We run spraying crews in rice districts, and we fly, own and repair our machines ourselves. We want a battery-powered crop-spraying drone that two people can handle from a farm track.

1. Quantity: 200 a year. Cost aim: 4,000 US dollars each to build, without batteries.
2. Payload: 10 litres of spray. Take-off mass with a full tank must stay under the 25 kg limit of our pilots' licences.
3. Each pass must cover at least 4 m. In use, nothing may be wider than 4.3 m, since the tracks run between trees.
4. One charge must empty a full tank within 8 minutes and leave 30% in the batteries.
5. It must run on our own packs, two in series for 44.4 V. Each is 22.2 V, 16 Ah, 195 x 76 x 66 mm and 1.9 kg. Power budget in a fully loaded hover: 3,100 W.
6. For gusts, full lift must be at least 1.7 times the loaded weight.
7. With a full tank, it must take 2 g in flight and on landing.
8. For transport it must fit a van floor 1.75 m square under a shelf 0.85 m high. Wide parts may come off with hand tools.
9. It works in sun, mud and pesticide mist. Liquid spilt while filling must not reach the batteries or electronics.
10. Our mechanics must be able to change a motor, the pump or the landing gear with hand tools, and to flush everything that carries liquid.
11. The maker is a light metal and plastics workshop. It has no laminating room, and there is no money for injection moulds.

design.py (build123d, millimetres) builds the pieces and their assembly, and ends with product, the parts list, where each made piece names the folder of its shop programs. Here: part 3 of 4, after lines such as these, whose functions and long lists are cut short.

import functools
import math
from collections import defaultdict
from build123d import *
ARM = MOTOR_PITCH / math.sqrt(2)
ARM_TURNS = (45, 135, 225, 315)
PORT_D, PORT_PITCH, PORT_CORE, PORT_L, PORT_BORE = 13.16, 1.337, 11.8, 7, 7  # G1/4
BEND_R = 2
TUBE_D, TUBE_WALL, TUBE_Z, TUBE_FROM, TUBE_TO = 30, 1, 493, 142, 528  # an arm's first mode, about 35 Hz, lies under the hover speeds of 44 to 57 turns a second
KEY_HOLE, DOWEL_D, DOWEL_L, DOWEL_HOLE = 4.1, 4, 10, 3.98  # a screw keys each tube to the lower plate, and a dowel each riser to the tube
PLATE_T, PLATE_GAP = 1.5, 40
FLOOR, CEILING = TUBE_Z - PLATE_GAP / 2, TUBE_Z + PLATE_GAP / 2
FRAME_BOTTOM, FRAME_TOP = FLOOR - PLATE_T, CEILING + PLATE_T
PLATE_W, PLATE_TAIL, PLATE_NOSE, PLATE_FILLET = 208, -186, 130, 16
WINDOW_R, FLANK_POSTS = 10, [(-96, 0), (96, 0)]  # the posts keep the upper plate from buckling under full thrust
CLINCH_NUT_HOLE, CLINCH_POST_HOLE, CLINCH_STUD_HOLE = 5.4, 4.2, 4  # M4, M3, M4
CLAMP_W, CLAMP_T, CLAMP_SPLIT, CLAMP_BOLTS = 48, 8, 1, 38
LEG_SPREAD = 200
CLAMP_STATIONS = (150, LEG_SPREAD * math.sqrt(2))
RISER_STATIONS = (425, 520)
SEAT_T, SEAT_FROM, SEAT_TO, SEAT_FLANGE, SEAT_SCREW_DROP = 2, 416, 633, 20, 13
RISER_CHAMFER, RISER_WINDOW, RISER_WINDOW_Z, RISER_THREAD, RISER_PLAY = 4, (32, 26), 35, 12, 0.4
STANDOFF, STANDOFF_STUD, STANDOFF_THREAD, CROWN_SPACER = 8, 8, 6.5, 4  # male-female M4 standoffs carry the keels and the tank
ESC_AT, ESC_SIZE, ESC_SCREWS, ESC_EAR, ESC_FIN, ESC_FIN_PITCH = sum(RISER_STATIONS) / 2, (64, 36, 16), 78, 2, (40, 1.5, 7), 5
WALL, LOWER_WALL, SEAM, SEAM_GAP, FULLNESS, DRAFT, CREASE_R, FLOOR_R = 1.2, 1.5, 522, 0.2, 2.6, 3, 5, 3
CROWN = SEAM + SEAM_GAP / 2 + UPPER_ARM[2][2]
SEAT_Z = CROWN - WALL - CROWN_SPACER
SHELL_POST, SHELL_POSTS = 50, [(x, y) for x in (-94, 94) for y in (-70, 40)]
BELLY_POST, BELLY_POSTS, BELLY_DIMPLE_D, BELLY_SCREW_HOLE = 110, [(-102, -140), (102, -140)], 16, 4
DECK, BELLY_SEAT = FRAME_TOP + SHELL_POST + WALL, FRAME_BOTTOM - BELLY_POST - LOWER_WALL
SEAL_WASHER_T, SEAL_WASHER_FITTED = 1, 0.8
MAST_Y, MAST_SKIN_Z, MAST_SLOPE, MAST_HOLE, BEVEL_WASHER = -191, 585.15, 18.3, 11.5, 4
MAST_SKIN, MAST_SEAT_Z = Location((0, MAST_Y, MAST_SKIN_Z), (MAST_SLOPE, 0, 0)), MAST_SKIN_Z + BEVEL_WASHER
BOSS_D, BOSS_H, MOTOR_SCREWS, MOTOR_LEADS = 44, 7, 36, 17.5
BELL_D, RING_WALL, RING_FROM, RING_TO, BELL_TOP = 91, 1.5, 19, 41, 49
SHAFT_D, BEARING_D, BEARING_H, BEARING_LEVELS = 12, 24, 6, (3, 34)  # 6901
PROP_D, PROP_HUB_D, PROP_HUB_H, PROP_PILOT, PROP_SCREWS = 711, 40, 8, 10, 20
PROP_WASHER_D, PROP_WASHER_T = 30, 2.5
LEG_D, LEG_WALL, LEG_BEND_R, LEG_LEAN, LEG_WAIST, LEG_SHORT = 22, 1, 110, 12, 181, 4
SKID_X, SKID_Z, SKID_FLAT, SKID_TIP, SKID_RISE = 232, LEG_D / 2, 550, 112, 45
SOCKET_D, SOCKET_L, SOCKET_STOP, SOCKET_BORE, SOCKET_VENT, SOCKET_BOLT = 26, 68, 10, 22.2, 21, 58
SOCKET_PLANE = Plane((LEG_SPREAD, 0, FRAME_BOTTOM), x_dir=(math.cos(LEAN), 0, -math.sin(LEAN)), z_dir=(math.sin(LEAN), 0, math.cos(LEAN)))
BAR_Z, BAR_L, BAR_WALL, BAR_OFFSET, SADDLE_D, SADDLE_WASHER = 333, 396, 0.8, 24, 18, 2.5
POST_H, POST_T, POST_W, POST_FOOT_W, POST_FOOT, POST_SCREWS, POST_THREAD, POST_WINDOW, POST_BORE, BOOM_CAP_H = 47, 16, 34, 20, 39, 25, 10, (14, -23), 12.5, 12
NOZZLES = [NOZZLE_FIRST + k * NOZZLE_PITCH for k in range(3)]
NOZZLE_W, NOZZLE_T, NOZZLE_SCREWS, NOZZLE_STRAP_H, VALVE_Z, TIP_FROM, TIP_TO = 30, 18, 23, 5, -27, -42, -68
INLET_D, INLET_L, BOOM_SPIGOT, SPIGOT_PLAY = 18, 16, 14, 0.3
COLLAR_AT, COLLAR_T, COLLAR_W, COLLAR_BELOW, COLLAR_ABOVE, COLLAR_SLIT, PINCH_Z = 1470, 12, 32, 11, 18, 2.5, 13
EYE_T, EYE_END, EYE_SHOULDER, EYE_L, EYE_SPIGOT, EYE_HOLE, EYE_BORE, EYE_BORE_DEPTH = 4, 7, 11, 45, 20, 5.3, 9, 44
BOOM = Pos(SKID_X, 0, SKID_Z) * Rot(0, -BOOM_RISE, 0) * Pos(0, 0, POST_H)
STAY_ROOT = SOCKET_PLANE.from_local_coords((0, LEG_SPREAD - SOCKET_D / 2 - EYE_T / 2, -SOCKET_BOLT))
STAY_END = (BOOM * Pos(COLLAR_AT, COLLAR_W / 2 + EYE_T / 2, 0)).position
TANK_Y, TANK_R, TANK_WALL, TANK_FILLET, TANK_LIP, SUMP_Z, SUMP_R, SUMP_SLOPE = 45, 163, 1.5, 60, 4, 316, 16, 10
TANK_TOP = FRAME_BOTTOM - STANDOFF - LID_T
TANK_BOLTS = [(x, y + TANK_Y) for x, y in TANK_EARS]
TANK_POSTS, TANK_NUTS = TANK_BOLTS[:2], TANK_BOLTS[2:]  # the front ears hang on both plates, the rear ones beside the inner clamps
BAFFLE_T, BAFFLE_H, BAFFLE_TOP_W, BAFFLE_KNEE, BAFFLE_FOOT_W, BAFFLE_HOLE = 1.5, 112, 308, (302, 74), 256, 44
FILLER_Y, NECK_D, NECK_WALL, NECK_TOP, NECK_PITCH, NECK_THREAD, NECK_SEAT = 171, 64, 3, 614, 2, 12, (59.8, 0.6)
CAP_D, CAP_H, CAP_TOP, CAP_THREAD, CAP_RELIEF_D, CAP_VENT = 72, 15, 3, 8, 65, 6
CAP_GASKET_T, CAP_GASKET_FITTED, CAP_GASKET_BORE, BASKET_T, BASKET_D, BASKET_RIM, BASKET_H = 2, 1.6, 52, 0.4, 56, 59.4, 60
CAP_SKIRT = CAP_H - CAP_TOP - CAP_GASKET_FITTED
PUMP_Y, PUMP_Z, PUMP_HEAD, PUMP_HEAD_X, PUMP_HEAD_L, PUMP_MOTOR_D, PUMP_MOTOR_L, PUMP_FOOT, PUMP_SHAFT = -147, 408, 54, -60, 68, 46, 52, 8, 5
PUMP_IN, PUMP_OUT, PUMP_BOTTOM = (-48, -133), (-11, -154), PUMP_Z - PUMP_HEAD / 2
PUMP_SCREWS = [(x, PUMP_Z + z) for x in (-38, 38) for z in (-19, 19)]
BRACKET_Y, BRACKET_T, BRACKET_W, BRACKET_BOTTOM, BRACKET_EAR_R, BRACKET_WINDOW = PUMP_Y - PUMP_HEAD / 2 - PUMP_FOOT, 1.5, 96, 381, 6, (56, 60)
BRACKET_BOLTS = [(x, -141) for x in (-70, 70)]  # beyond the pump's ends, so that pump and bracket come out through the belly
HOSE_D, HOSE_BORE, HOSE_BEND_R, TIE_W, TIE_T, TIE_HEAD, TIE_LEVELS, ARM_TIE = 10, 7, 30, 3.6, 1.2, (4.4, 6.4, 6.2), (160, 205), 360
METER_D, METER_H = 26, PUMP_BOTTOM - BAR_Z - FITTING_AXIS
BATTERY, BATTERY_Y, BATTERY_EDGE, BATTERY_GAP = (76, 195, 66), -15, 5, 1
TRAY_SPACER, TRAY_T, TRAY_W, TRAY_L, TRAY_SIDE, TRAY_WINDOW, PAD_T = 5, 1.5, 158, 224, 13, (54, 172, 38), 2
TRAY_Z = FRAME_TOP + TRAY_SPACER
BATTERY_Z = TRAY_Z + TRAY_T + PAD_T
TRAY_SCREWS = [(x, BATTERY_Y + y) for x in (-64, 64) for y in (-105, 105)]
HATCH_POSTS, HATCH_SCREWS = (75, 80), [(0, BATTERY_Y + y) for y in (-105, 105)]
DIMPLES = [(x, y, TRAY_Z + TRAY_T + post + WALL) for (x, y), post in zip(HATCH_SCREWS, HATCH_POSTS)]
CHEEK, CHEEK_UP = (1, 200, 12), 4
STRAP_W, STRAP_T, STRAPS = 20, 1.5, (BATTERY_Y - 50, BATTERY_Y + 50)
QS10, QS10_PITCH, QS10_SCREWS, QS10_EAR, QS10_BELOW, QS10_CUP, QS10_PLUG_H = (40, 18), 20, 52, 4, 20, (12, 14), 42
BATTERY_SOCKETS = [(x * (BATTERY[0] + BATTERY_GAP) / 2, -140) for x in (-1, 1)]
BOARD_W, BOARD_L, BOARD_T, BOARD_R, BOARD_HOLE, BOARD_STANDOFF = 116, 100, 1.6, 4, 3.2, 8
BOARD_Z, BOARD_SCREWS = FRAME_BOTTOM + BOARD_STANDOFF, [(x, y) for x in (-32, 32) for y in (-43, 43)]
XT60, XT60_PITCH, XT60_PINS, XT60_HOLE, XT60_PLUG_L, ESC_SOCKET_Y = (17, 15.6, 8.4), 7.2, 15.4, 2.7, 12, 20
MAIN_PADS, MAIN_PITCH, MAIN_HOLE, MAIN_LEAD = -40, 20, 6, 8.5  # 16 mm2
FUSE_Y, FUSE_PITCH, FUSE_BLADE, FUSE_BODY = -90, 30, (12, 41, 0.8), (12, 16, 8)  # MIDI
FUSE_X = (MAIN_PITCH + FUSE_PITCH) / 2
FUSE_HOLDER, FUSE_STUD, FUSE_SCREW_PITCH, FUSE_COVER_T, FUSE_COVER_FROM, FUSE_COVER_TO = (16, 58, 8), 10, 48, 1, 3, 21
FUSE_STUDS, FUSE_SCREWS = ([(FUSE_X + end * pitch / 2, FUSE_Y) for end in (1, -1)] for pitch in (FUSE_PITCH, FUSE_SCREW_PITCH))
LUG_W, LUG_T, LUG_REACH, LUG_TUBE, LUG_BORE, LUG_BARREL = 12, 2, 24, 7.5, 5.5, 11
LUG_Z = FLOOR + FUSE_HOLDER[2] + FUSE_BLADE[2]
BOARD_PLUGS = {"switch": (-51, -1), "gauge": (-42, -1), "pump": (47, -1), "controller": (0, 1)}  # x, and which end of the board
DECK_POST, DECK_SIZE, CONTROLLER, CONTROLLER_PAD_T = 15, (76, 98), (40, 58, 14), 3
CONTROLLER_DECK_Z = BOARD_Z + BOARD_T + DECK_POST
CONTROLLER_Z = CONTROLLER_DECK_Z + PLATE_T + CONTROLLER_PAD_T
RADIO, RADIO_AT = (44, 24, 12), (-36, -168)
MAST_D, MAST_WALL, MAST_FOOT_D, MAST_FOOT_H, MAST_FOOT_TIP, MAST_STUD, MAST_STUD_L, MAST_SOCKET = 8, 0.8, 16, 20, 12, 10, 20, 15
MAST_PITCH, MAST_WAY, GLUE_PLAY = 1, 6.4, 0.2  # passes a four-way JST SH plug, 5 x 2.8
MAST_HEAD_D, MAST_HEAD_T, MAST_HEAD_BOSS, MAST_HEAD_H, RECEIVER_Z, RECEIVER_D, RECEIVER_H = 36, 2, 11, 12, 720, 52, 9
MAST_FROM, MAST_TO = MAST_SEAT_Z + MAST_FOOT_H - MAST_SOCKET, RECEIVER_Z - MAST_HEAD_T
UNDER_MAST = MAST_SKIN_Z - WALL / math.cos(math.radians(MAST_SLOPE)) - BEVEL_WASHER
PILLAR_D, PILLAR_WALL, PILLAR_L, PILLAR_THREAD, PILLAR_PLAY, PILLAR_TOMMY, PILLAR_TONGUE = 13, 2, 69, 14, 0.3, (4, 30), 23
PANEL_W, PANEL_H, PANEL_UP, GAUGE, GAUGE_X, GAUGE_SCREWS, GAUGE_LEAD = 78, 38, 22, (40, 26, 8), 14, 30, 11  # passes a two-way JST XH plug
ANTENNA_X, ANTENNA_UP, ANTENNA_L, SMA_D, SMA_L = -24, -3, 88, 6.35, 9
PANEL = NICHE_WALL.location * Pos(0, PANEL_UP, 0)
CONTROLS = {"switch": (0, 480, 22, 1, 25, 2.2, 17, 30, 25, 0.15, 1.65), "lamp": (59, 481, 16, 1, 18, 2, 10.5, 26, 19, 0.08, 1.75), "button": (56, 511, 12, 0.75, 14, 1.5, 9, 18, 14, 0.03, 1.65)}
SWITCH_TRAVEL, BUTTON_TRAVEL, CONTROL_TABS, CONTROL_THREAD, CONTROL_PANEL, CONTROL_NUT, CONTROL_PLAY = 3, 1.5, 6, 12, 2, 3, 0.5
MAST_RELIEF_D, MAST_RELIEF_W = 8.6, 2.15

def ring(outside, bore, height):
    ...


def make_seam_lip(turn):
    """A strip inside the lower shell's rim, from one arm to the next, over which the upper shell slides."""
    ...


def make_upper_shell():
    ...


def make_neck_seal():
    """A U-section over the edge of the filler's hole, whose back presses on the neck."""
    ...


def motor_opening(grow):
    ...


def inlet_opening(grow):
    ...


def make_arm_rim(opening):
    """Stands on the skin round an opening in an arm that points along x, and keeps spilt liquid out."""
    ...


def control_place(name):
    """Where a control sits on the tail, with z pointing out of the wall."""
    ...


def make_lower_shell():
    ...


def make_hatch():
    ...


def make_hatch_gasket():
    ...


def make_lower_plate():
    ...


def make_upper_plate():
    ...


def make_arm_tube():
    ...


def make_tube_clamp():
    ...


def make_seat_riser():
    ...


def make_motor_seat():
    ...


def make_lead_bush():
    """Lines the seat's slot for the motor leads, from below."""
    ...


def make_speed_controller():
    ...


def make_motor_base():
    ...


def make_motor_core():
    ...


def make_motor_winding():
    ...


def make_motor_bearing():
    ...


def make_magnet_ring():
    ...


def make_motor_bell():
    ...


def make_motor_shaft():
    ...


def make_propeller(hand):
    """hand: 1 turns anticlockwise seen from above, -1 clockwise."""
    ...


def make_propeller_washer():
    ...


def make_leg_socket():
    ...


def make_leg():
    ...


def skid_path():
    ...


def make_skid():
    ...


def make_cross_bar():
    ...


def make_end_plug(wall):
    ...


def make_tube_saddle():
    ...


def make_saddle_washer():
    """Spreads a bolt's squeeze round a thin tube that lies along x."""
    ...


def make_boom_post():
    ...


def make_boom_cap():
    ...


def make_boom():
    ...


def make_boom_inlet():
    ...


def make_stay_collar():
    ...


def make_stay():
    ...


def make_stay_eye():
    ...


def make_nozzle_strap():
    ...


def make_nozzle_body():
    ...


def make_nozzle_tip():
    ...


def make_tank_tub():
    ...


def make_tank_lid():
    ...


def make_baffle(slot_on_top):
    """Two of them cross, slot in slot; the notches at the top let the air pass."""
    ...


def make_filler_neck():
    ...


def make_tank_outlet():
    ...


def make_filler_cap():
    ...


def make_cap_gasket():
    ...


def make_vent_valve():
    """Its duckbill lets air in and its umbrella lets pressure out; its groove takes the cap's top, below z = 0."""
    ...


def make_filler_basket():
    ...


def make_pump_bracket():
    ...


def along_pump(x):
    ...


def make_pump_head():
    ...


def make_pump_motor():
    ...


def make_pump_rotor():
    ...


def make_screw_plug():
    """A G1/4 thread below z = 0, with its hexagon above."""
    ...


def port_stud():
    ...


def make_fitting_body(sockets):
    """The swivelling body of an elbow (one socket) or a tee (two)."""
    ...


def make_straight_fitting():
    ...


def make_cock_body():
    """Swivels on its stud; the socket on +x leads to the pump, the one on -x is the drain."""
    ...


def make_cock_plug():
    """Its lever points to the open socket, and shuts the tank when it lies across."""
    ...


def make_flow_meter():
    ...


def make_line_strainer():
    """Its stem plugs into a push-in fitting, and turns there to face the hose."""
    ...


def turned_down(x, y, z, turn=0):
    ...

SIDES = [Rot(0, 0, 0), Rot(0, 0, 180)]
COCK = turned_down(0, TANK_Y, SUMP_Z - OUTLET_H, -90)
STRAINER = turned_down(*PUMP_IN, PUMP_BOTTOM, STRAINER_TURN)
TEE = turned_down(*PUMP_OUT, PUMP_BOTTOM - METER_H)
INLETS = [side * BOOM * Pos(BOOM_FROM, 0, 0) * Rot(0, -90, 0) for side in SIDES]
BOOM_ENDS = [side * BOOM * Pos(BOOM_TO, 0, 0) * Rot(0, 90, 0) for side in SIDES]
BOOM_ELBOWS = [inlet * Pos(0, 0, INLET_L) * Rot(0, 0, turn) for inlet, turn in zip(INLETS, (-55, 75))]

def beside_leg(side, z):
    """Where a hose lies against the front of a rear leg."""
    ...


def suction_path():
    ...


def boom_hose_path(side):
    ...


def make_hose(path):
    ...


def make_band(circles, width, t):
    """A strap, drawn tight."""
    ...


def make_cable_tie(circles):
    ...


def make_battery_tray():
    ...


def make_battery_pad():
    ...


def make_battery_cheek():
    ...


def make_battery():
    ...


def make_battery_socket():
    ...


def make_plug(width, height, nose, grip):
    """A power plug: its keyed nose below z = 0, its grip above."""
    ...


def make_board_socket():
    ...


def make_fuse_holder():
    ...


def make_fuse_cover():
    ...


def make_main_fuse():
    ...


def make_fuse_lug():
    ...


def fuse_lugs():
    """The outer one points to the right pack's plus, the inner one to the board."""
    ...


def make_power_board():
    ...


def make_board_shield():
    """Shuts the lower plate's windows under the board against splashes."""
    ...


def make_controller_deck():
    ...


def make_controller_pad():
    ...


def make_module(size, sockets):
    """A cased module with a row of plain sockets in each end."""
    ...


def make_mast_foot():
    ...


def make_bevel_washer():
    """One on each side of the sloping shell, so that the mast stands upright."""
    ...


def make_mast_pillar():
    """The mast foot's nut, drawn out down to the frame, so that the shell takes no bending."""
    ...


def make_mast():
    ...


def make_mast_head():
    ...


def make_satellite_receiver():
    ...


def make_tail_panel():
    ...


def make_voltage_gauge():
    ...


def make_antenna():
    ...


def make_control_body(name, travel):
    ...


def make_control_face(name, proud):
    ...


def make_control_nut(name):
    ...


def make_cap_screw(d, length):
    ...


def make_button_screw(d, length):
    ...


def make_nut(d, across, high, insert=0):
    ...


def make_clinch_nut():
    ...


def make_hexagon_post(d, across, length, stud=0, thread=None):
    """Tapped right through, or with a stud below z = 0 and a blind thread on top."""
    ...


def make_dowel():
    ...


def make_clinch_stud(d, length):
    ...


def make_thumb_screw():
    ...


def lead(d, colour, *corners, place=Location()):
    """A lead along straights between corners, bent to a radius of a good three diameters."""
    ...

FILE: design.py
def body_leads():
    """The leads to the upper shell lie in loops, so that it lifts clear of the motors before they are unplugged."""
    top, face = BOARD_Z + BOARD_T, CONTROLLER_Z + CONTROLLER[2] / 2
    left, right, y = BATTERY_SOCKETS[0][0], BATTERY_SOCKETS[1][0], BATTERY_SOCKETS[0][1]
    pack, plug, low = BATTERY_Y - BATTERY[1] / 2, FRAME_TOP + QS10_PLUG_H, LUG_Z + LUG_TUBE / 2
    bow, cup, pole = plug + pack - y, QS10_CUP[0] / 2, QS10_PITCH / 2

    def on_board(name, pin=0):
        x, end = BOARD_PLUGS[name]
        return Vector(x + pin, end * BOARD_L / 2, top + 3)

    def tab(name, x, back=0):
        return (control_place(name) * Pos(x, 0, -CONTROLS[name][7] - CONTROL_TABS - back)).position

    def behind_panel(x, y, back):
        return (PANEL * Pos(x, y, -back)).position

    def to_controller(x):
        return (x, PLATE_TAIL + 8, face - 2), (x, -70, face - 2), (x, -50, face), (x, -CONTROLLER[1] / 2, face)

    poles = ((1, "red"), (-1, "black"))
    leads = [lead(MAIN_LEAD, colour, (x + k * pole, pack, bow), (x + k * pole, y, bow), (x + k * pole, y, plug)) for x in (left, right) for k, colour in poles]
    outer, inner = fuse_lugs()
    leads += [lead(MAIN_LEAD, "black", (left + pole + cup, y, low), (right - pole - cup, y, low)),
              lead(MAIN_LEAD, "red", ((Vector(right + pole, y) - outer.position + (0, 0, LUG_Z)).length - cup, 0, low - LUG_Z), (LUG_REACH, 0, low - LUG_Z), place=outer),
              lead(MAIN_LEAD, "red", (inner * Pos(LUG_REACH, 0, low - LUG_Z)).position, (MAIN_PITCH / 2, MAIN_PADS, low)),
              lead(MAIN_LEAD, "black", (left - pole, y + cup, low), (left - pole, y + 28, low), (-MAIN_PITCH / 2, MAIN_PADS - 26, low), (-MAIN_PITCH / 2, MAIN_PADS, low))]
    for k, colour in zip((-1, 0, 1), ("red", "black", "white")):
        motor_end, wire = Vector(PUMP_HEAD_X + PUMP_HEAD_L + PUMP_MOTOR_L, PUMP_Y - 14, PUMP_Z + 3 * k), on_board("pump", k * 2.5)
        leads.append(lead(1.6, colour, motor_end, motor_end + (20 + 2 * k, 0, 0), (80 + 2 * k, PLATE_TAIL - 8, PUMP_Z + 20), (80 + 2 * k, PLATE_TAIL - 8, TUBE_Z),
                          (76 + 2 * k, -74 + 2 * k, TUBE_Z), wire + (0, 2 * k - 16, 0), wire))
    for k, colour in poles:
        wire, x = on_board("switch", k * 1.25), k - 78
        leads.append(lead(1.6, colour, tab("switch", k * 2.5), tab("switch", k * 2.5, 14), (x, PLATE_TAIL - 10, low), (x, -85, low), wire - (0, 14, 0), wire))
        wire, x = on_board("gauge", -k * 1.25), GAUGE_X - k * 1.25
        leads.append(lead(1.6, colour, behind_panel(x, 0, -PLATE_T), behind_panel(x, k, 14), behind_panel(90, k, 14), (90, PLATE_TAIL - 18, FRAME_TOP + 8 + k), (-73 - k, PLATE_TAIL - 20, FRAME_TOP + 8 + k),
                          (-73 - k, PLATE_TAIL - 20, TUBE_Z), (-73 - k, -90, TUBE_Z), wire - (0, 16, 0), wire))
        leads += [lead(1.2, colour, tab(name, k * 2.5), tab(name, k * 2.5, 14), *to_controller(x + k)) for name, x in (("lamp", 8.5), ("button", 4))]
    for pin, colour in zip((3.75, 1.25, -1.25, -3.75), ("red", "white", "yellow", "black")):
        wire = on_board("controller", pin)
        leads.append(lead(1.2, colour, wire, wire + (0, 14, 0), (pin, wire.Y + 14, face), (pin, CONTROLLER[1] / 2, face)))
    meter, radio = (PUMP_OUT[0] + METER_D / 2 + 4, PUMP_OUT[1], PUMP_BOTTOM - METER_H / 2), Vector(*RADIO_AT, FRAME_TOP + RADIO[2] / 2)
    for pin, colour in zip((-2, 0, 2), ("black", "red", "white")):
        wire = radio + (pin - 12, -RADIO[1] / 2, 0)
        leads.append(lead(1.2, colour, wire, wire - (0, 14, 0), (wire.X, PLATE_TAIL - 8, face - 2), (pin - 6, PLATE_TAIL + 24, face - 2), *to_controller(pin - 6)[1:]))
    return leads + [
        lead(2.5, "grey", meter, (62, *meter[1:]), (62, PLATE_TAIL - 10, meter[2] + 24), (62, PLATE_TAIL - 10, TUBE_Z - 12), (15, PLATE_TAIL - 10, face - 2), *to_controller(15)[1:]),
        lead(2.5, "black", (0, MAST_Y, RECEIVER_Z), (0, MAST_Y, TUBE_Z + 4), (-100, MAST_Y - 6, TUBE_Z + 4), (-100, MAST_Y - 28, TUBE_Z + 8), (0, MAST_Y - 28, TUBE_Z + 8), (-10, MAST_Y, face - 2), *to_controller(0)),
        lead(2, "black", behind_panel(ANTENNA_X, ANTENNA_UP, SMA_L - PLATE_T), behind_panel(ANTENNA_X, ANTENNA_UP, 18), behind_panel(-120, ANTENNA_UP, 18),
             (-120, radio.Y - RADIO[1] / 2 - 20, radio.Z), (ANTENNA_X, radio.Y - RADIO[1] / 2 - 20, radio.Z), (ANTENNA_X, radio.Y - RADIO[1] / 2, radio.Z))]


if __name__ == "__main__":
    arms = [Rot(0, 0, turn) for turn in ARM_TURNS]
    motors = [Pos((arm * Pos(ARM, 0, SEAT_Z)).position) for arm in arms]
    stators = [arm * Pos(ARM, 0, SEAT_Z) for arm in arms]
    over, both = Rot(180, 0, 0), (-1, 1)
    legs = [side * Pos(0, end * LEG_SPREAD, 0) for side in SIDES for end in both]
    inboard = [Rot(90 * end, 0, 0) for _ in SIDES for end in both]
    sockets = [leg * SOCKET_PLANE.location for leg in legs]
    bar_places = [leg * Pos(LEG_WAIST, 0, BAR_Z) * turn for leg, turn in zip(legs, inboard)]
    leg_places = [socket * Pos(0, 0, -SOCKET_BOLT) * turn for socket, turn in zip(sockets, inboard)]
    booms = [side * BOOM for side in SIDES]
    collar_faces = [boom * Pos(COLLAR_AT, 0, 0) * Rot(-90 * end, 0, 0) for boom in booms for end in both]
    nozzles = [boom * Pos(along, 0, 0) for boom in booms for along in NOZZLES]
    stay_ends = [[(side * Pos(p.X, end * p.Y, p.Z)).position for p in (STAY_ROOT, STAY_END)] for side in SIDES for end in both]
    skids, bars = [side * Pos(SKID_X, 0, SKID_Z) for side in SIDES], [Pos(0, end * (LEG_SPREAD + BAR_OFFSET), BAR_Z) for end in both]
    skid_ends = [skid * Plane(path[0], z_dir=path[0] - path[1]).location for skid in skids for path in (skid_path(), skid_path()[::-1])]
    bar_ends = [bar * side * Pos(BAR_L / 2, 0, 0) * Rot(0, 90, 0) for bar in bars for side in SIDES]
    tank, fuse = Pos(0, TANK_Y, 0), Pos(FUSE_X, FUSE_Y, FLOOR) * Rot(0, 0, 90)
    pump = along_pump(PUMP_HEAD_X + PUMP_HEAD_L).location
    board_sockets = [Plane((x * BOARD_W / 2, y * ESC_SOCKET_Y, BOARD_Z + BOARD_T + XT60[2] / 2), x_dir=(0, x, 0), z_dir=(x, 0, 0)).location for x in both for y in both]
    cap = Pos(0, FILLER_Y, NECK_TOP - CAP_SKIRT)
    strap = [(x * (TRAY_W / 2 - BEND_R - TRAY_T), TRAY_Z + BEND_R + TRAY_T, BEND_R + TRAY_T) for x in both] + [(-x * (TRAY_W / 2 - BATTERY_EDGE - 2.5), BATTERY_Z + BATTERY[2] - BATTERY_EDGE, BATTERY_EDGE) for x in both]
    strap = strap[:2] + [(TRAY_W / 2 - 0.5, TRAY_Z + TRAY_SIDE, 0.6)] + strap[2:] + [(0.5 - TRAY_W / 2, TRAY_Z + TRAY_SIDE, 0.6)]

    def eye_at(pin, other):
        way = (other - pin).normalized()
        axis = Vector(0, math.copysign(1, way.Y), 0)
        return Plane(pin, x_dir=axis - way * axis.dot(way), z_dir=way).location

    def copies(piece, places):
        return [place * piece for place in places]

    def at(points, z, turn=Location()):
        return [Pos(x, y, z) * turn for x, y in points]

    def on_arms(stations, z, across=(0,), turn=Location()):
        return [arm * Pos(station, y, z) * turn for arm in arms for station in stations for y in across]

    def round_about(places, circle, z, turn=Location()):
        return [place * Rot(0, 0, a) * Pos(circle / 2, 0, z) * turn for place in places for a in ARM_TURNS]

    def control_nut(name):
        return control_place(name) * Pos(0, 0, CONTROL_PANEL - CONTROLS[name][-1]) * make_control_nut(name)

    bolts = (-CLAMP_BOLTS / 2, CLAMP_BOLTS / 2)
    clamp, eye, stud, elbow, baffle_place = make_tube_clamp(), make_stay_eye(), port_stud(), make_fitting_body(1), Rot(90, 0, 0) * Pos(0, 0, -BAFFLE_T / 2)
    m3_short, m3, m4, m4_long = make_button_screw(3, 6), make_button_screw(3, 8), make_button_screw(4, 8), make_cap_screw(4, 50)
    m3_nut, m5_nut, m4_washer = make_nut(3, 5.5, 2.4, 1.6), make_nut(5, 8, 4.7, 1.5), ring(12, 4.3, 1)
    m4_10, standoff, socket_end = make_button_screw(4, 10), make_hexagon_post(4, 7, STANDOFF, STANDOFF_STUD, STANDOFF_THREAD), make_boom_inlet()
    esc_screws, socket_screws = [ESC_AT + side * ESC_SCREWS / 2 for side in both], [(x + side * QS10_SCREWS / 2, y) for x, y in BATTERY_SOCKETS for side in both]

    assembly = Compound(children=[
        Location() * make_upper_shell(),  # Upper shell-1
        Location() * make_lower_shell(),  # Lower shell-1
        Location() * make_hatch(),  # Hatch-1
        Pos(0, 0, DECK) * make_hatch_gasket(),  # Hatch gasket-1
        Location() * make_neck_seal(),  # Neck seal-1
        *copies(make_arm_rim(motor_opening), arms),  # Motor rim
        *copies(make_arm_rim(inlet_opening), arms),  # Inlet rim
        *copies(make_seam_lip(0), SIDES),  # Side seam lip
        *copies(make_seam_lip(90), SIDES),  # End seam lip
        *copies(make_thumb_screw(), [Pos(x, y, z + SEAL_WASHER_FITTED) for x, y, z in DIMPLES]),  # Hatch screw
        *copies(ring(9, 4, SEAL_WASHER_T), map(Pos, DIMPLES)),  # Hatch screw seal
        Pos(*HATCH_SCREWS[0], TRAY_Z + TRAY_T) * make_hexagon_post(4, 7, HATCH_POSTS[0]),  # Rear hatch post-1
        Pos(*HATCH_SCREWS[1], TRAY_Z + TRAY_T) * make_hexagon_post(4, 7, HATCH_POSTS[1]),  # Front hatch post-1
        *copies(make_clinch_stud(4, 16), at(HATCH_SCREWS, CEILING)),  # Hatch post stud
        *copies(ring(8, 4.3, TRAY_SPACER), at(HATCH_SCREWS, FRAME_TOP)),  # Hatch post spacer
        *copies(ring(8, 4.3, CROWN_SPACER), on_arms(RISER_STATIONS[1:], SEAT_Z)),  # Crown spacer
        *copies(m4_washer, on_arms(RISER_STATIONS[1:], CROWN)),  # Crown washer
        *copies(make_button_screw(4, 14), on_arms(RISER_STATIONS[1:], CROWN + 1)),  # Crown screw
        *copies(ring(6, 3, SHELL_POST), at(SHELL_POSTS, FRAME_TOP)),  # Shell post
        *copies(m3, at(SHELL_POSTS, CEILING, over) + at(SHELL_POSTS, DECK)),  # Shell screw
        *copies(standoff, on_arms(RISER_STATIONS[:1], FLOOR, turn=over)),  # Keel spacer
        *copies(m4_washer, on_arms(RISER_STATIONS[:1], FLOOR - STANDOFF - LOWER_WALL, turn=over)),  # Keel washer
        *copies(m4, on_arms(RISER_STATIONS[:1], FLOOR - STANDOFF - LOWER_WALL - 1, turn=over)),  # Keel screw
        *copies(ring(6, 3, BELLY_POST), at(BELLY_POSTS, FRAME_BOTTOM, over)),  # Belly post
        *copies(ring(9, 3.2, 0.8), at(BELLY_POSTS, BELLY_SEAT, over)),  # Belly washer
        *copies(m3, at(BELLY_POSTS, FLOOR) + at(BELLY_POSTS, BELLY_SEAT - 0.8, over)),  # Belly screw
        Pos(0, 0, FRAME_BOTTOM) * make_lower_plate(),  # Lower plate-1
        Pos(0, 0, CEILING) * make_upper_plate(),  # Upper plate-1
        *copies(make_clinch_nut(), at(TANK_NUTS + BRACKET_BOLTS, FLOOR)),  # Clinch nut
        *copies(ring(6, 3, PLATE_GAP), at(TRAY_SCREWS + FLANK_POSTS, FLOOR)),  # Plate post
        *copies(m3, at(TRAY_SCREWS + FLANK_POSTS, FRAME_BOTTOM, over) + at(FLANK_POSTS, FRAME_TOP)),  # Plate post screw
        *copies(make_arm_tube(), on_arms([0], TUBE_Z)),  # Arm tube
        *copies(clamp, on_arms(CLAMP_STATIONS, TUBE_Z, turn=over) + on_arms(CLAMP_STATIONS, TUBE_Z) + on_arms(RISER_STATIONS, TUBE_Z, turn=over)),  # Tube clamp
        *copies(m4_10, on_arms(CLAMP_STATIONS[:1], FRAME_BOTTOM, turn=over)),  # Key screw
        *copies(m4_long, on_arms(CLAMP_STATIONS[:1], FRAME_BOTTOM, bolts, over) + on_arms(CLAMP_STATIONS[1:], FRAME_TOP, bolts)),  # Clamp bolt
        *copies(make_nut(4, 7, 3.2, 1.8), on_arms(CLAMP_STATIONS[:1], FRAME_TOP, bolts)),  # Clamp nut
        *copies(make_seat_riser(), on_arms(RISER_STATIONS, TUBE_Z)),  # Seat riser
        *copies(make_dowel(), on_arms(RISER_STATIONS, TUBE_Z + RISER_WINDOW_Z - RISER_WINDOW[1] / 2 - DOWEL_L)),  # Riser dowel
        *copies(make_button_screw(4, 30), on_arms(RISER_STATIONS, FLOOR, bolts, over)),  # Riser screw
        *copies(make_motor_seat(), on_arms([0], SEAT_Z)),  # Motor seat
        *copies(m4, [arm * Pos(station, 0, SEAT_Z - SEAT_SCREW_DROP) * Rot(-90 * side, 0, 0) * Pos(0, 0, CLAMP_W / 2 + SEAT_T) for arm in arms for side in both for station in RISER_STATIONS]),  # Seat screw
        *copies(make_speed_controller(), on_arms([ESC_AT], SEAT_Z - SEAT_T)),  # Speed controller
        *copies(make_button_screw(3, 10), on_arms(esc_screws, SEAT_Z)),  # Speed controller screw
        *copies(m3_nut, on_arms(esc_screws, SEAT_Z - SEAT_T - ESC_EAR, turn=over)),  # Speed controller nut
        *copies(make_cable_tie([(0, 0, TUBE_D / 2), (16.6, -4, 2.1), (16.6, 4, 2.1)]), on_arms([ARM_TIE], TUBE_Z, turn=Rot(0, -90, 0))),  # Arm tie
        *copies(make_lead_bush(), on_arms([ARM - MOTOR_LEADS], SEAT_Z - SEAT_T)),  # Lead bush
        *copies(make_motor_base(), stators),  # Motor base
        *copies(make_motor_core(), stators),  # Motor core
        *copies(make_motor_winding(), stators),  # Motor winding
        *copies(make_motor_bearing(), [stator * Pos(0, 0, z) for stator in stators for z in BEARING_LEVELS]),  # Motor bearing
        *copies(make_motor_shaft(), motors),  # Motor shaft
        *copies(make_motor_bell(), motors),  # Motor bell
        *copies(make_magnet_ring(), motors),  # Magnet ring
        *copies(m4, round_about(stators, MOTOR_SCREWS, -SEAT_T, over)),  # Motor screw
        *copies(make_propeller(1), [motor * Pos(0, 0, BELL_TOP) for motor in motors[::2]]),  # Anticlockwise propeller
        *copies(make_propeller(-1), [motor * Pos(0, 0, BELL_TOP) for motor in motors[1::2]]),  # Clockwise propeller
        *copies(make_propeller_washer(), [motor * Pos(0, 0, BELL_TOP + PROP_HUB_H) for motor in motors]),  # Propeller washer
        *copies(make_button_screw(3, 16), round_about(motors, PROP_SCREWS, BELL_TOP + PROP_HUB_H + PROP_WASHER_T)),  # Propeller screw
        *copies(make_leg_socket(), sockets),  # Leg socket
        *copies(m4, on_arms([CLAMP_STATIONS[1] + x for x in bolts], FLOOR)),  # Socket screw
        *copies(make_leg(), legs),  # Leg
        *copies(make_skid(), skids),  # Skid
        *copies(make_cross_bar(), bars),  # Cross bar
        *copies(make_end_plug(LEG_WALL), skid_ends),  # End plug
        *copies(make_end_plug(BAR_WALL), bar_ends),  # Cross bar plug
        *copies(make_tube_saddle(), [Pos((place * Pos(0, 0, -BAR_OFFSET / 2)).position) * Rot(0, 0, 180 * (place.position.Y < 0)) for place in bar_places]),  # Tube saddle
        *copies(make_saddle_washer(), [place * Pos(0, 0, -BAR_OFFSET) * over for place in bar_places] + [place * Rot(0, 0, 90) for place in bar_places]),  # Saddle washer
        *copies(make_button_screw(5, 60), [place * Pos(0, 0, -BAR_OFFSET - LEG_D / 2 - SADDLE_WASHER) * over for place in bar_places]),  # Cross bar bolt
        *copies(m5_nut, [place * Pos(0, 0, LEG_D / 2 + SADDLE_WASHER) for place in bar_places]),  # Cross bar nut
        *copies(make_button_screw(5, 40), [place * Pos(0, 0, -SOCKET_D / 2) * over for place in leg_places]),  # Leg bolt
        *copies(m5_nut, [place * Pos(0, 0, SOCKET_D / 2 + EYE_T) for place in leg_places]),  # Leg nut
        *copies(make_boom_post(), booms),  # Boom post
        *copies(make_boom_cap(), booms),  # Boom cap
        *copies(make_button_screw(4, 20), [boom * Pos(0, side * POST_SCREWS / 2, BOOM_CAP_H) for boom in booms for side in both]),  # Boom cap screw
        *copies(make_boom(), booms),  # Boom
        *copies(socket_end, INLETS),  # Boom inlet
        *copies(socket_end, BOOM_ENDS),  # Boom end
        *copies(make_screw_plug(), [end * Pos(0, 0, INLET_L) for end in BOOM_ENDS]),  # Boom plug
        *copies(make_stay_collar(), [boom * Pos(COLLAR_AT, 0, 0) for boom in booms]),  # Stay collar
        *copies(make_button_screw(4, 25), [boom * Pos(COLLAR_AT, -COLLAR_W / 2, PINCH_Z) * Rot(90, 0, 0) for boom in booms]),  # Pinch screw
        *copies(make_stay(), [eye_at(root, end) * Rot(0, -90, 0) for root, end in stay_ends]),  # Stay
        *copies(eye, [eye_at(root, end) for root, end in stay_ends]),  # Inner stay eye
        *copies(eye, [eye_at(end, root) for root, end in stay_ends]),  # Outer stay eye
        *copies(make_button_screw(5, 10), [place * Pos(0, 0, COLLAR_W / 2 + EYE_T) for place in collar_faces]),  # Stay screw
        *copies(make_nozzle_body(), nozzles),  # Nozzle body
        *copies(make_nozzle_tip(), nozzles),  # Nozzle tip
        *copies(make_nozzle_strap(), nozzles),  # Nozzle strap
        *copies(make_button_screw(3, 12), [nozzle * Pos(0, side * NOZZLE_SCREWS / 2, NOZZLE_STRAP_H) for nozzle in nozzles for side in both]),  # Nozzle screw
        tank * make_tank_tub(),  # Tank tub-1
        tank * Pos(0, 0, TANK_TOP) * make_tank_lid(),  # Tank lid-1
        tank * Pos(0, 0, TANK_TOP) * Rot(0, 0, 45) * baffle_place * make_baffle(False),  # Upper baffle-1
        tank * Pos(0, 0, TANK_TOP) * Rot(0, 0, -45) * baffle_place * make_baffle(True),  # Lower baffle-1

        tank * Pos(0, 0, SUMP_Z - TANK_WALL) * over * make_tank_outlet(),  # Tank outlet-1
        Pos(0, FILLER_Y, TANK_TOP) * make_filler_neck(),  # Filler neck-1
        Pos(0, FILLER_Y, NECK_TOP - NECK_SEAT[1]) * make_filler_basket(),  # Filler basket-1
        cap * make_filler_cap(),  # Filler cap-1
        cap * Pos(0, 0, CAP_H - CAP_TOP - CAP_GASKET_T) * make_cap_gasket(),  # Cap gasket-1
        cap * Pos(0, 0, CAP_H) * make_vent_valve(),  # Vent valve-1
        *copies(make_hexagon_post(4, 7, PLATE_GAP), at(TANK_POSTS, FLOOR)),  # Tank post
        *copies(m4, at(TANK_POSTS, FRAME_TOP)),  # Tank post screw
        *copies(standoff, at(TANK_BOLTS, FRAME_BOTTOM, over)),  # Tank spacer
        *copies(m4_washer, at(TANK_BOLTS, TANK_TOP - TANK_WALL - 1)),  # Tank washer
        *copies(m4_10, at(TANK_BOLTS, TANK_TOP - TANK_WALL - 1, over)),  # Tank screw
        Location() * make_pump_bracket(),  # Pump bracket-1
        *copies(make_button_screw(4, 6), at(BRACKET_BOLTS, FRAME_BOTTOM - BRACKET_T, over)),  # Bracket screw
        Location() * make_pump_head(),  # Pump head-1
        pump * make_pump_motor(),  # Pump motor-1
        pump * make_pump_rotor(),  # Pump rotor-1
        *copies(m4, [Location((x, BRACKET_Y - BRACKET_T, z), (90, 0, 0)) for x, z in PUMP_SCREWS]),  # Pump screw
        STRAINER * make_straight_fitting(),  # Strainer fitting-1
        STRAINER * make_line_strainer(),  # Line strainer-1
        turned_down(*PUMP_OUT, PUMP_BOTTOM) * make_flow_meter(),  # Flow meter-1
        TEE * stud,  # Tee stud-1
        TEE * make_fitting_body(2),  # Tee body-1
        COCK * stud,  # Cock stud-1
        COCK * make_cock_body(),  # Cock body-1
        COCK * make_cock_plug(),  # Cock plug-1
        *copies(stud, BOOM_ELBOWS),  # Elbow stud
        *copies(elbow, BOOM_ELBOWS),  # Elbow body
        Location() * make_hose(suction_path()),  # Suction hose-1
        Location() * make_hose(boom_hose_path(1)),  # Right hose-1
        Location() * make_hose(boom_hose_path(-1)),  # Left hose-1
        *copies(make_cable_tie([(0, -(LEG_D + HOSE_D) / 2, LEG_D / 2), (0, 0, HOSE_D / 2)]), [Pos(beside_leg(side, z)) * Rot(0, -side * LEG_LEAN, 0) for side in (1, -1) for z in TIE_LEVELS]),  # Hose tie
        Pos(0, 0, TRAY_Z) * make_battery_tray(),  # Battery tray-1
        *copies(ring(6, 3.2, TRAY_SPACER), at(TRAY_SCREWS, FRAME_TOP)),  # Tray spacer
        *copies(make_button_screw(3, 14), at(TRAY_SCREWS, TRAY_Z + TRAY_T)),  # Tray screw
        Pos(0, 0, TRAY_Z + TRAY_T) * make_battery_pad(),  # Battery pad-1
        *copies(make_battery_cheek(), at([(side * (TRAY_W / 2 - TRAY_T - CHEEK[0] / 2), BATTERY_Y) for side in both], TRAY_Z + CHEEK_UP)),  # Battery cheek
        *copies(make_battery(), at([(x, BATTERY_Y) for x, _ in BATTERY_SOCKETS], BATTERY_Z)),  # Battery
        *copies(make_band(strap, STRAP_W, STRAP_T), at([(0, y) for y in STRAPS], 0, Rot(90, 0, 0))),  # Battery strap
        *copies(make_battery_socket(), at(BATTERY_SOCKETS, FRAME_TOP)),  # Battery socket
        *copies(make_button_screw(3, 10), at(socket_screws, CEILING, over)),  # Battery socket screw
        *copies(m3_nut, at(socket_screws, FRAME_TOP + QS10_EAR)),  # Battery socket nut
        fuse * make_fuse_holder(),  # Fuse holder-1
        fuse * make_fuse_cover(),  # Fuse cover-1
        *copies(m3_short, at(FUSE_SCREWS, FRAME_BOTTOM, over)),  # Fuse holder screw
        fuse * Pos(0, 0, FUSE_HOLDER[2]) * make_main_fuse(),  # Main fuse-1
        *copies(make_fuse_lug(), fuse_lugs()),  # Fuse lug
        *copies(m5_nut, at(FUSE_STUDS, LUG_Z + LUG_T)),  # Fuse nut
        *copies(make_plug(*QS10, 10, QS10_PLUG_H - 12), at(BATTERY_SOCKETS, FRAME_TOP + 12)),  # Battery plug
        Pos(0, 0, FLOOR) * make_board_shield(),  # Board shield-1
        Pos(0, 0, BOARD_Z) * make_power_board(),  # Power board-1
        *copies(make_board_socket(), board_sockets),  # Board socket
        *copies(make_plug(*XT60[1:], 8, XT60_PLUG_L), board_sockets),  # Board plug
        *copies(ring(CLINCH_POST_HOLE, 3, BOARD_STANDOFF), at(BOARD_SCREWS, FRAME_BOTTOM)),  # Board standoff
        *copies(make_hexagon_post(3, 5.5, DECK_POST, 6, 7), at(BOARD_SCREWS, BOARD_Z + BOARD_T)),  # Deck post
        Pos(0, 0, CONTROLLER_DECK_Z) * make_controller_deck(),  # Controller deck-1
        *copies(m3_short, at(BOARD_SCREWS, CONTROLLER_DECK_Z + PLATE_T)),  # Deck screw
        Pos(0, 0, CONTROLLER_DECK_Z + PLATE_T) * make_controller_pad(),  # Controller pad-1
        Pos(0, 0, CONTROLLER_Z) * make_module(CONTROLLER, 5),  # Flight controller-1
        Pos(*RADIO_AT, FRAME_TOP) * make_module(RADIO, 5),  # Radio-1
        Pos(0, MAST_Y, MAST_SEAT_Z) * make_mast_foot(),  # Mast foot-1
        *copies(make_bevel_washer(), [Pos(0, MAST_Y, MAST_SEAT_Z) * over, Pos(0, MAST_Y, UNDER_MAST)]),  # Bevel washer
        Pos(0, MAST_Y, UNDER_MAST) * make_mast_pillar(),  # Mast pillar-1
        Pos(0, MAST_Y, MAST_FROM) * make_mast(),  # Mast-1
        Pos(0, MAST_Y, RECEIVER_Z) * make_mast_head(),  # Mast head-1
        Pos(0, MAST_Y, RECEIVER_Z) * make_satellite_receiver(),  # Satellite receiver-1
        PANEL * make_tail_panel(),  # Tail panel-1
        PANEL * Pos(GAUGE_X, 0, PLATE_T) * make_voltage_gauge(),  # Voltage gauge-1
        *copies(m3, [PANEL * Pos(GAUGE_X + side * GAUGE_SCREWS / 2, 0, -WALL) * over for side in both]),  # Gauge screw
        PANEL * Pos(ANTENNA_X, ANTENNA_UP, PLATE_T) * make_antenna(),  # Antenna-1
        PANEL * Pos(ANTENNA_X, ANTENNA_UP, -WALL) * over * make_nut(SMA_D, 8, 2),  # Antenna nut-1
        control_place("switch") * make_control_body("switch", SWITCH_TRAVEL),  # Main switch-1
        control_place("switch") * make_control_face("switch", 0.3),  # Main switch button-1
        control_nut("switch"),  # Main switch nut-1
        control_place("button") * make_control_body("button", BUTTON_TRAVEL),  # Arming switch-1
        control_place("button") * make_control_face("button", 0.3),  # Arming switch button-1
        control_nut("button"),  # Arming switch nut-1
        control_place("lamp") * make_control_body("lamp", 0),  # Status lamp-1
        control_place("lamp") * make_control_face("lamp", 1.8),  # Status lamp lens-1
        control_nut("lamp"),  # Status lamp nut-1
    ])

    def made(folder, material, finish, **more):
        return {"folder": folder, "material": material, "finish": finish, **more}

    def bought(name, material, finish, grams, *threads, **more):
        return {"bought": name, "material": material, "finish": finish, "grams": grams, **({"threads": list(threads)} if threads else {}), **more}

    def thread(d, pitch, start, end, male=False):
        return {"male": male, "d": d, "pitch": pitch, "from": list(Vector(start)), "to": list(Vector(end))}

    def upright(d, pitch, start, end, male=False, x=0, y=0):
        return thread(d, pitch, (x, y, start), (x, y, end), male)

    def bolt_circle(d, pitch, circle, start, end):
        return [upright(d, pitch, start, end, x=x * circle / math.sqrt(8), y=y * circle / math.sqrt(8)) for x in both for y in both]

    def spacer(length, tapped=False, d=3):
        name = f"aluminium round spacer M{d} x {length}, {'threaded' if tapped else 'plain'}, outside {2 * d}"
        return bought(name, "aluminium", "plain aluminium", round(0.0063 * d * d * length, 1), *[upright(d, 0.5, 0, length)] * tapped)

    def control(name, piece, sold_as, face, grams):
        _, _, barrel, pitch, *_ = CONTROLS[name]
        return {piece: bought(sold_as, "stainless steel 304", "stainless steel", grams[0], upright(barrel, pitch, 0, -CONTROL_THREAD, True)),
                f"{piece} {face[0]}": bought(sold_as, *face[1:], grams[1]),
                f"{piece} nut": bought(sold_as, "nickel brass", "nickel", grams[2], upright(barrel, pitch, -CONTROL_PANEL, -CONTROL_PANEL - CONTROL_NUT))}

    def each(piece, *numbers):
        """Copies by their count, by their first and last number, or one."""
        return [f"{piece}-{k}" for k in range(numbers[0] if len(numbers) > 1 else 1, (numbers or [1])[-1] + 1)]

    def put(names, way, travel):
        return {"put": names, "from": [round(v, 4) for v in Vector(way).normalized()], "travel": travel}

    def along(place, way=(0, 0, 1)):
        return (place * Pos(way)).position - place.position

    def one_by_one(piece, places, way, travel, per=1, first=1):
        return [put(each(piece, first + per * k, first + per * k + per - 1), along(place, way), travel) for k, place in enumerate(places)]

    def by_path(names, *moves):
        return {"put": names, "path": [[round(v, 2) for v in Vector(move)] for move in moves]}

    def nuts(piece, places, first=1):
        return [by_path([f"{piece}-{k}"], along(place, (0, 0, 16)), (0, 0, -40), (math.copysign(400, place.position.X), 0, 0)) for k, place in enumerate(places, first)]

    def group(name, first, *steps):
        return {"group": name, "steps": [{"put": first}, *steps]}

    def ratings(name, by, rated, peak, rpm):
        return {"joint": name, "by": by, "rated": rated, "peak": peak, "speed": rpm * 6}

    above, below = (0, 0, 1), (0, 0, -1)
    four = range(1, 5)
    motor = "brushless outrunner 8318, 120 rpm/V, 36N42P, 12 cells, 3000 W"
    pump_unit = "diaphragm pump with brushless motor and driver, 12 to 14 cells, 60 W, pulse input, 2.6 L/min, 4.8 bar, pressure switch, G1/4 ports"
    straight_unit, elbow_unit, tee_unit = (f"acetal push-fit {kind} for liquids, G1/4 to 10 mm hose, FKM seals, 10 bar" for kind in ("straight fitting", "swivel elbow", "swivel tee"))
    cock_unit, fuse_unit = "three-way cock for liquids, G1/4 swivel inlet, two 10 mm push-fit outlets, FKM seals", "MIDI fuse holder with clip-on cover, 58 V 200 A, two M5 studs, M3 inserts"
    nozzle_unit = "clamp-on spray nozzle for 16 mm wet boom, O-ring, anti-drip valve, 100 mesh tip strainer, 110-0067 flat fan tip"
    hose, tie, fitting_grey = "polyurethane hose 10 x 7, 10 bar", "cable tie 3.6 x 200, nylon, 180 N", "#c9ccd0 plastic"
    g14 = upright(PORT_D, PORT_PITCH, 0, -PORT_L, True)
    alloy, tube_alloy, sheet_alloy, steel_face = "aluminium 6061-T6", "aluminium 6063-T6", "aluminium 5052-H32", ("button", "stainless steel 304", "stainless steel")
    silver, gold, black, anodised, bare, orange = "#dfe1e4 paint", "#e2ab62 paint", "black paint", "black anodised", "plain aluminium", "#e88a2a plastic"
    # Every screw that has no lock nut has a nylon locking patch. The clamp bolts and riser screws are tightened to 1.7 N m, the cross bar bolts to 0.8 N m.
    screws = {"ISO7380 M3x6": ["Deck screw", "Fuse holder screw"], "ISO7380 M3x8": ["Shell screw", "Plate post screw", "Belly screw", "Gauge screw"],
              "ISO7380 M3x10": ["Speed controller screw", "Battery socket screw"], "ISO7380 M3x12": ["Nozzle screw"], "ISO7380 M3x14": ["Tray screw"],
              "ISO7380 M3x16": ["Propeller screw"], "ISO7380 M4x6": ["Bracket screw"], "ISO7380 M4x8": ["Seat screw", "Motor screw", "Socket screw", "Pump screw", "Keel screw", "Tank post screw"],
              "ISO7380 M4x10": ["Tank screw", "Key screw"], "ISO7380 M4x14": ["Crown screw"], "ISO7380 M4x20": ["Boom cap screw"], "ISO7380 M4x25": ["Pinch screw"], "ISO7380 M4x30": ["Riser screw"],
              "ISO4762 M4x50": ["Clamp bolt"], "ISO7380 M5x10": ["Stay screw"], "ISO7380 M5x40": ["Leg bolt"], "ISO7380 M5x60": ["Cross bar bolt"],
              "ISO10511 M3": ["Speed controller nut", "Battery socket nut"], "ISO10511 M4": ["Clamp nut"], "ISO7040 M5": ["Cross bar nut", "Leg nut", "Fuse nut"],
              "CLINCH M4": ["Clinch nut"], "STANDOFF M3x8": ["Board standoff"], "STUD M4x16": ["Hatch post stud"], "ISO2338 4x10": ["Riser dowel"]}
    controls = {"switch": "Main switch", "button": "Arming switch", "lamp": "Status lamp"}
    leg_axes = [along(socket, below) for socket in sockets]

    product = {
        "name": "Crop spraying quadcopter",
        "yearly": 200,
        "pieces": {
            "Upper shell": made("upper_shell", "ABS", silver),
            "Lower shell": made("lower_shell", "ABS", silver),
            "Hatch": made("hatch", "ABS", silver),
            "Hatch gasket": made("hatch_gasket", "foam", "grey foam"),
            "Motor rim": made("motor_rim", "PA12", "black plastic"),
            "Inlet rim": made("inlet_rim", "PA12", "black plastic"),
            "Lower plate": made("lower_plate", alloy, bare),
            "Upper plate": made("upper_plate", alloy, bare),
            "Arm tube": made("arm_tube", alloy, bare),
            "Tube clamp": made("tube_clamp", alloy, bare),
            "Seat riser": made("seat_riser", alloy, bare),
            "Motor seat": made("motor_seat", sheet_alloy, bare),
            "Lead bush": made("lead_bush", "PA12", "black plastic"),
            "Propeller washer": made("propeller_washer", alloy, anodised),
            "Leg socket": made("leg_socket", alloy, "#b98444 paint"),
            "Leg": made("leg", tube_alloy, gold),
            "Skid": made("skid", tube_alloy, gold),
            "Cross bar": made("cross_bar", tube_alloy, gold),
            "Tube saddle": made("tube_saddle", "PA12", "black plastic"),
            "Saddle washer": made("saddle_washer", "PA12", "#e2ab62 plastic"),
            "Boom post": made("boom_post", alloy, gold),
            "Boom cap": made("boom_cap", alloy, anodised),
            "Boom": made("boom", alloy, anodised),
            "Boom inlet": made("boom_inlet", alloy, anodised),
            "Boom end": made("boom_inlet", alloy, "anodised aluminium"),
            "Stay collar": made("stay_collar", alloy, "anodised aluminium"),
            "Stay": made("stay", alloy, "#e9e4d2 paint"),
            "Inner stay eye": made("stay_eye", alloy, black),
            "Outer stay eye": made("stay_eye", alloy, "#e9e4d2 paint"),
            "Tank tub": made("tank_tub", "PP", orange),
            "Tank lid": made("tank_lid", "PP", orange),
            "Upper baffle": made("upper_baffle", "PP", orange),
            "Lower baffle": made("lower_baffle", "PP", orange),
            "Tank outlet": made("tank_outlet", "PP", orange),
            "Filler neck": made("filler_neck", "PP", "white plastic", threads=[upright(NECK_D, NECK_PITCH, NECK_TOP - TANK_TOP, NECK_TOP - TANK_TOP - NECK_THREAD, True)]),
            "Filler cap": made("filler_cap", "PP", "white plastic", threads=[upright(NECK_D, NECK_PITCH, 0, CAP_THREAD)]),
            "Cap gasket": made("cap_gasket", "rubber FKM", "black rubber"),
            "Pump bracket": made("pump_bracket", sheet_alloy, bare),
            "Battery tray": made("battery_tray", sheet_alloy, bare),
            "Battery pad": made("battery_pad", "foam", "black foam"),
            "Power board": made("power_board", "FR4", "green"),
            "Board shield": made("board_shield", "PET", "clear"),
            "Controller deck": made("controller_deck", alloy, bare),
            "Controller pad": made("controller_pad", "foam", "grey foam"),
            "Mast foot": made("mast_foot", alloy, anodised, threads=[upright(MAST_STUD, MAST_PITCH, -MAST_RELIEF_W, -MAST_STUD_L, True)]),
            "Bevel washer": made("bevel_washer", "PA12", "black plastic"),
            "Mast pillar": made("mast_pillar", alloy, bare, threads=[upright(MAST_STUD, MAST_PITCH, 0, -PILLAR_THREAD)]),
            "Mast": made("mast", alloy, anodised),
            "Mast head": made("mast_head", alloy, anodised),
            "Tail panel": made("tail_panel", alloy, "#5c6f93 paint"),
            "Motor base": bought(motor, "aluminium", black, 85, *bolt_circle(4, 0.7, MOTOR_SCREWS, 0, BOSS_H + 1)),
            "Motor core": bought(motor, "electrical steel", "blackened steel", 205),
            "Motor winding": bought(motor, "copper", "copper", 130),
            "Motor bearing": bought(motor, "bearing steel", "steel", 11),
            "Motor shaft": bought(motor, "stainless steel 420", "stainless steel", 50),
            "Motor bell": bought(motor, "aluminium", "#c8863c paint", 63, *bolt_circle(3, 0.5, PROP_SCREWS, BELL_TOP, RING_TO)),
            "Magnet ring": bought(motor, "steel", black, 95),
            "Anticlockwise propeller": bought("carbon propeller 28 x 9.2, anticlockwise", "carbon fibre", "#26282b plastic", 95),
            "Clockwise propeller": bought("carbon propeller 28 x 9.2, clockwise", "carbon fibre", "#26282b plastic", 95),
            "Speed controller": bought("brushless speed controller 80 A, 12 cells, potted in a finned case", "aluminium", black, 90),
            "Pump head": bought(pump_unit, "PP", "black plastic", 110, *[thread(4, 0.7, (x, BRACKET_Y, z), (x, BRACKET_Y + PUMP_FOOT - 0.5, z)) for x, z in PUMP_SCREWS],
                                *[upright(PORT_D, PORT_PITCH, PUMP_BOTTOM, PUMP_BOTTOM + PORT_L + 1, x=x, y=y) for x, y in (PUMP_IN, PUMP_OUT)]),
            "Pump motor": bought(pump_unit, "steel", black, 160),
            "Pump rotor": bought(pump_unit, "steel", "steel", 110),
            "Line strainer": bought("line strainer, 10 mm stem and 10 mm push-fit socket, 100 mesh", "PP", "black plastic", 38),
            "Strainer fitting": bought(straight_unit, "acetal (POM)", "black plastic", 7, g14),
            "Cock stud": bought(cock_unit, "acetal (POM)", fitting_grey, 2.5, g14),
            "Cock body": bought(cock_unit, "acetal (POM)", fitting_grey, 17),
            "Cock plug": bought(cock_unit, "acetal (POM)", fitting_grey, 3),
            "Boom plug": bought("acetal screw plug G1/4, hexagon 16, FKM seal, 10 bar", "acetal (POM)", fitting_grey, 3, g14),
            "Flow meter": bought("turbine flow meter G1/4, 0.3 to 6 L/min, 5 V", "acetal (POM)", "black plastic", 25, g14, upright(PORT_D, PORT_PITCH, METER_H, METER_H - PORT_L - 1)),
            "Tee stud": bought(tee_unit, "acetal (POM)", fitting_grey, 2.5, g14),
            "Tee body": bought(tee_unit, "acetal (POM)", "black plastic", 13),
            "Elbow stud": bought(elbow_unit, "acetal (POM)", fitting_grey, 2.5, g14),
            "Elbow body": bought(elbow_unit, "acetal (POM)", "black plastic", 9),
            "Suction hose": bought(hose, "TPU", "black plastic", 11, tube=HOSE_D, flexible=True),
            "Right hose": bought(hose, "TPU", "#2f9c8c plastic", 30, tube=HOSE_D, flexible=True),
            "Left hose": bought(hose, "TPU", "#2f9c8c plastic", 30, tube=HOSE_D, flexible=True),
            "Nozzle body": bought(nozzle_unit, "acetal (POM)", "black plastic", 22, *[upright(3, 0.5, -CLAMP_SPLIT / 2, -8.5, y=side * NOZZLE_SCREWS / 2) for side in both]),
            "Nozzle strap": bought(nozzle_unit, "acetal (POM)", "black plastic", 3),
            "Nozzle tip": bought(nozzle_unit, "acetal (POM)", "#2fa05a plastic", 6),
            "Filler basket": bought("filler strainer basket 56 x 60, 50 mesh", "stainless steel 316", "stainless steel", 14),
            "End plug": bought("tube end plug or cap, plug for tube dia. 22 x 1-2", "polyethylene", "#6b4a26 plastic", 1.6),
            "Cross bar plug": bought("tube end plug or cap, plug for tube dia. 22 x 0.8-1.5", "polyethylene", "#6b4a26 plastic", 1.6),
            "Hose tie": bought(tie, "pa66", "#ead2a8 plastic", 1, flexible=True),
            "Arm tie": bought(tie, "pa66", "black plastic", 1, flexible=True),
            "Battery": bought("lithium polymer pack 6 cells 22.2 V 16 Ah 15 C, with balance lead, protection and thermistor", "lithium polymer", "#2b3f7a plastic", 1900),
            "Battery cheek": bought("self-adhesive foam tape 12 x 1", "foam", "black foam", 0.3),
            "Battery strap": bought("hook and loop strap 20 x 550", "fabric", "black fabric", 9, flexible=True),
            "Battery socket": bought("QS10 panel socket with sheaths, 180 A, 300 A for seconds", "pa66", "black plastic", 30),
            "Battery plug": bought("QS10-S anti-spark plug, 180 A, 300 A for seconds", "pa66", "black plastic", 26),
            "Fuse holder": bought(fuse_unit, "pa66", "black plastic", 14, *[hole for end in both for hole in (
                upright(5, 0.8, FUSE_HOLDER[2], FUSE_HOLDER[2] + FUSE_STUD, True, y=end * FUSE_PITCH / 2), upright(3, 0.5, 0, FUSE_HOLDER[2] - 1, y=end * FUSE_SCREW_PITCH / 2))]),
            "Fuse cover": bought(fuse_unit, "pa66", "black plastic", 4),
            "Main fuse": bought("MIDI bolt-down fuse 150 A 58 V", "copper", "orange plastic", 4),
            "Fuse lug": bought("ring terminal 16 mm2, M5, with heat-shrink sleeve", "copper", "tin", 5),
            "Board socket": bought("XT60PW board socket, 60 A, 100 A for seconds", "pa66", "yellow plastic", 4),
            "Board plug": bought("XT60 plug, 60 A, 100 A for seconds", "pa66", "yellow plastic", 4),
            "Flight controller": bought("flight controller with inertial sensors and barometer, 5 V 2 W", "aluminium", black, 55),
            "Radio": bought("radio receiver 2.4 GHz, 5 V", "ABS", "black plastic", 14),
            "Satellite receiver": bought("satellite receiver with compass, 5 V, CAN bus", "ABS", "#3a3d42 plastic", 30),
            "Voltage gauge": bought("battery voltage display 8 to 60 V", "ABS", "#28324a plastic", 12, *[upright(3, 0.5, 0, GAUGE[2] - 2, x=side * GAUGE_SCREWS / 2) for side in both]),
            "Antenna": bought("whip antenna 2.4 GHz, SMA bulkhead", "TPU", "black plastic", 11, upright(SMA_D, 0.706, 0, -SMA_L, True)),
            "Antenna nut": bought("whip antenna 2.4 GHz, SMA bulkhead", "brass", "brass", 0.5, upright(SMA_D, 0.706, 0, 2)),
            **control("switch", controls["switch"], "panel push button 22 mm, latching, flush, 5 A", steel_face, (28.8, 4.8, 5)),
            **control("button", controls["button"], "panel push button 12 mm, momentary, flush, 2 A", steel_face, (5, 0.8, 1.1)),
            **control("lamp", controls["lamp"], "status lamp 16 mm, blue LED 5 V 20 mA", ("lens", "PC", "#7f9fe0 plastic"), (9, 1, 2)),
            "Hatch screw": bought("knurled thumb screw M4 x 8, with collar, head 16 x 9.5", "stainless steel 303", "stainless steel", 8.4, upright(4, 0.7, 0, -8, True)),
            "Hatch screw seal": bought("EPDM washer 4 x 9 x 1", "rubber EPDM", "black rubber", 0.1),
            "Vent valve": bought("duckbill and umbrella valve for a 6 mm hole, opens inward at 3 mbar and outward at 10 mbar", "rubber FKM", "grey rubber", 0.6),
            "Neck seal": bought("rubber edge seal, U-section for 1.2 mm sheet, cut to length", "rubber FKM", "black rubber", 5),
            **{f"{where} seam lip": bought("ABS strip 8 x 0.5, cut to length", "ABS", "#dfe1e4 plastic", grams, flexible=True) for where, grams in (("Side", 3.4), ("End", 3))},
            **{f"{where} washer": bought("large or penny washer ISO7093 M4, 12 x 1, stainless", "stainless steel 304", "stainless steel", 0.8) for where in ("Tank", "Crown", "Keel")},
            "Belly washer": bought("large or penny washer ISO7093 M3, 9 x 0.8, stainless", "stainless steel 304", "stainless steel", 0.4),
            **{f"{where} spacer": bought("male-female hexagon standoff M4 x 8 + 8, 7 across flats, stainless", "stainless steel 303", "stainless steel", 2.8,
                                         upright(4, 0.7, 0, -STANDOFF_STUD, True), upright(4, 0.7, STANDOFF, STANDOFF - STANDOFF_THREAD)) for where in ("Keel", "Tank")},
            **{f"{where} post": bought(f"hexagon standoff M4 x {length}, female-female, 7 across flats, aluminium", "aluminium", bare, round(0.085 * length, 1), upright(4, 0.7, 0, length))
               for where, length in zip(("Rear hatch", "Front hatch", "Tank"), (*HATCH_POSTS, PLATE_GAP))},
            "Deck post": bought("male-female hexagon standoff M3 x 15 + 6, 5.5 across flats, aluminium", "aluminium", bare, 1.1, upright(3, 0.5, 0, -6, True), upright(3, 0.5, DECK_POST, DECK_POST - 7)),
            "Shell post": spacer(SHELL_POST, True), "Plate post": spacer(PLATE_GAP, True), "Belly post": spacer(BELLY_POST, True), "Tray spacer": spacer(TRAY_SPACER),
            "Crown spacer": spacer(CROWN_SPACER, d=4), "Hatch post spacer": spacer(TRAY_SPACER, d=4),
            **{piece: {"bought": size, "finish": "stainless steel"} for size, names in screws.items() for piece in names},
        },
        "bodies": {
            "frame": ["Lower plate-1"],
            **{f"rotor {k}": [f"Motor shaft-{k}", f"Motor bell-{k}", f"Magnet ring-{k}", f"Propeller washer-{k}", f"{('Clockwise', 'Anticlockwise')[k % 2]} propeller-{(k + 1) // 2}",
                              *each("Propeller screw", 4 * k - 3, 4 * k)] for k in four},
            "pump shaft": ["Pump rotor-1"],
            "cap": ["Filler cap-1", "Cap gasket-1", "Vent valve-1"],
            "cock lever": ["Cock plug-1"],
            "main button": ["Main switch button-1"],
            "arming button": ["Arming switch button-1"],
        },
        "joins": [
            *[[lip, "Lower shell-1", "glue"] for lip in each("Side seam lip", 2) + each("End seam lip", 2)], ["Hatch gasket-1", "Upper shell-1", "glue"], ["Neck seal-1", "Upper shell-1", "glue"],
            *[[f"{where} rim-{k}", "Upper shell-1", "glue"] for k in four for where in ("Motor", "Inlet")],  # with an unbroken bead
            *[[insert, "Lower plate-1", "press"] for insert in each("Clinch nut", 4) + each("Board standoff", 4)],  # clinched
            *[[insert, "Upper plate-1", "press"] for insert in each("Hatch post stud", 2)],  # clinched
            *[[f"Arm tube-{(k + 1) // 2}", clamp_half, "clamp"] for k in range(1, 9) for clamp_half in (f"Tube clamp-{k}", f"Tube clamp-{k + 8}", f"Tube clamp-{k + 16}", f"Seat riser-{k}")],
            *[[f"Riser dowel-{k}", f"Seat riser-{k}", "press"] for k in range(1, 9)],  # m6 in P7
            *[[f"Arm tie-{k}", f"Arm tube-{k}", "tie"] for k in four],  # round the supply and signal leads
            *[[f"{piece}-{k}", f"Motor seat-{k}", "glue"] for k in four for piece in ("Crown spacer", "Lead bush")],
            *[[f"{piece}-{k}", f"{seat}-{k}", "press"] for k in four for piece, seat in (("Magnet ring", "Motor bell"), ("Motor bell", "Motor shaft"), ("Motor core", "Motor base"))],
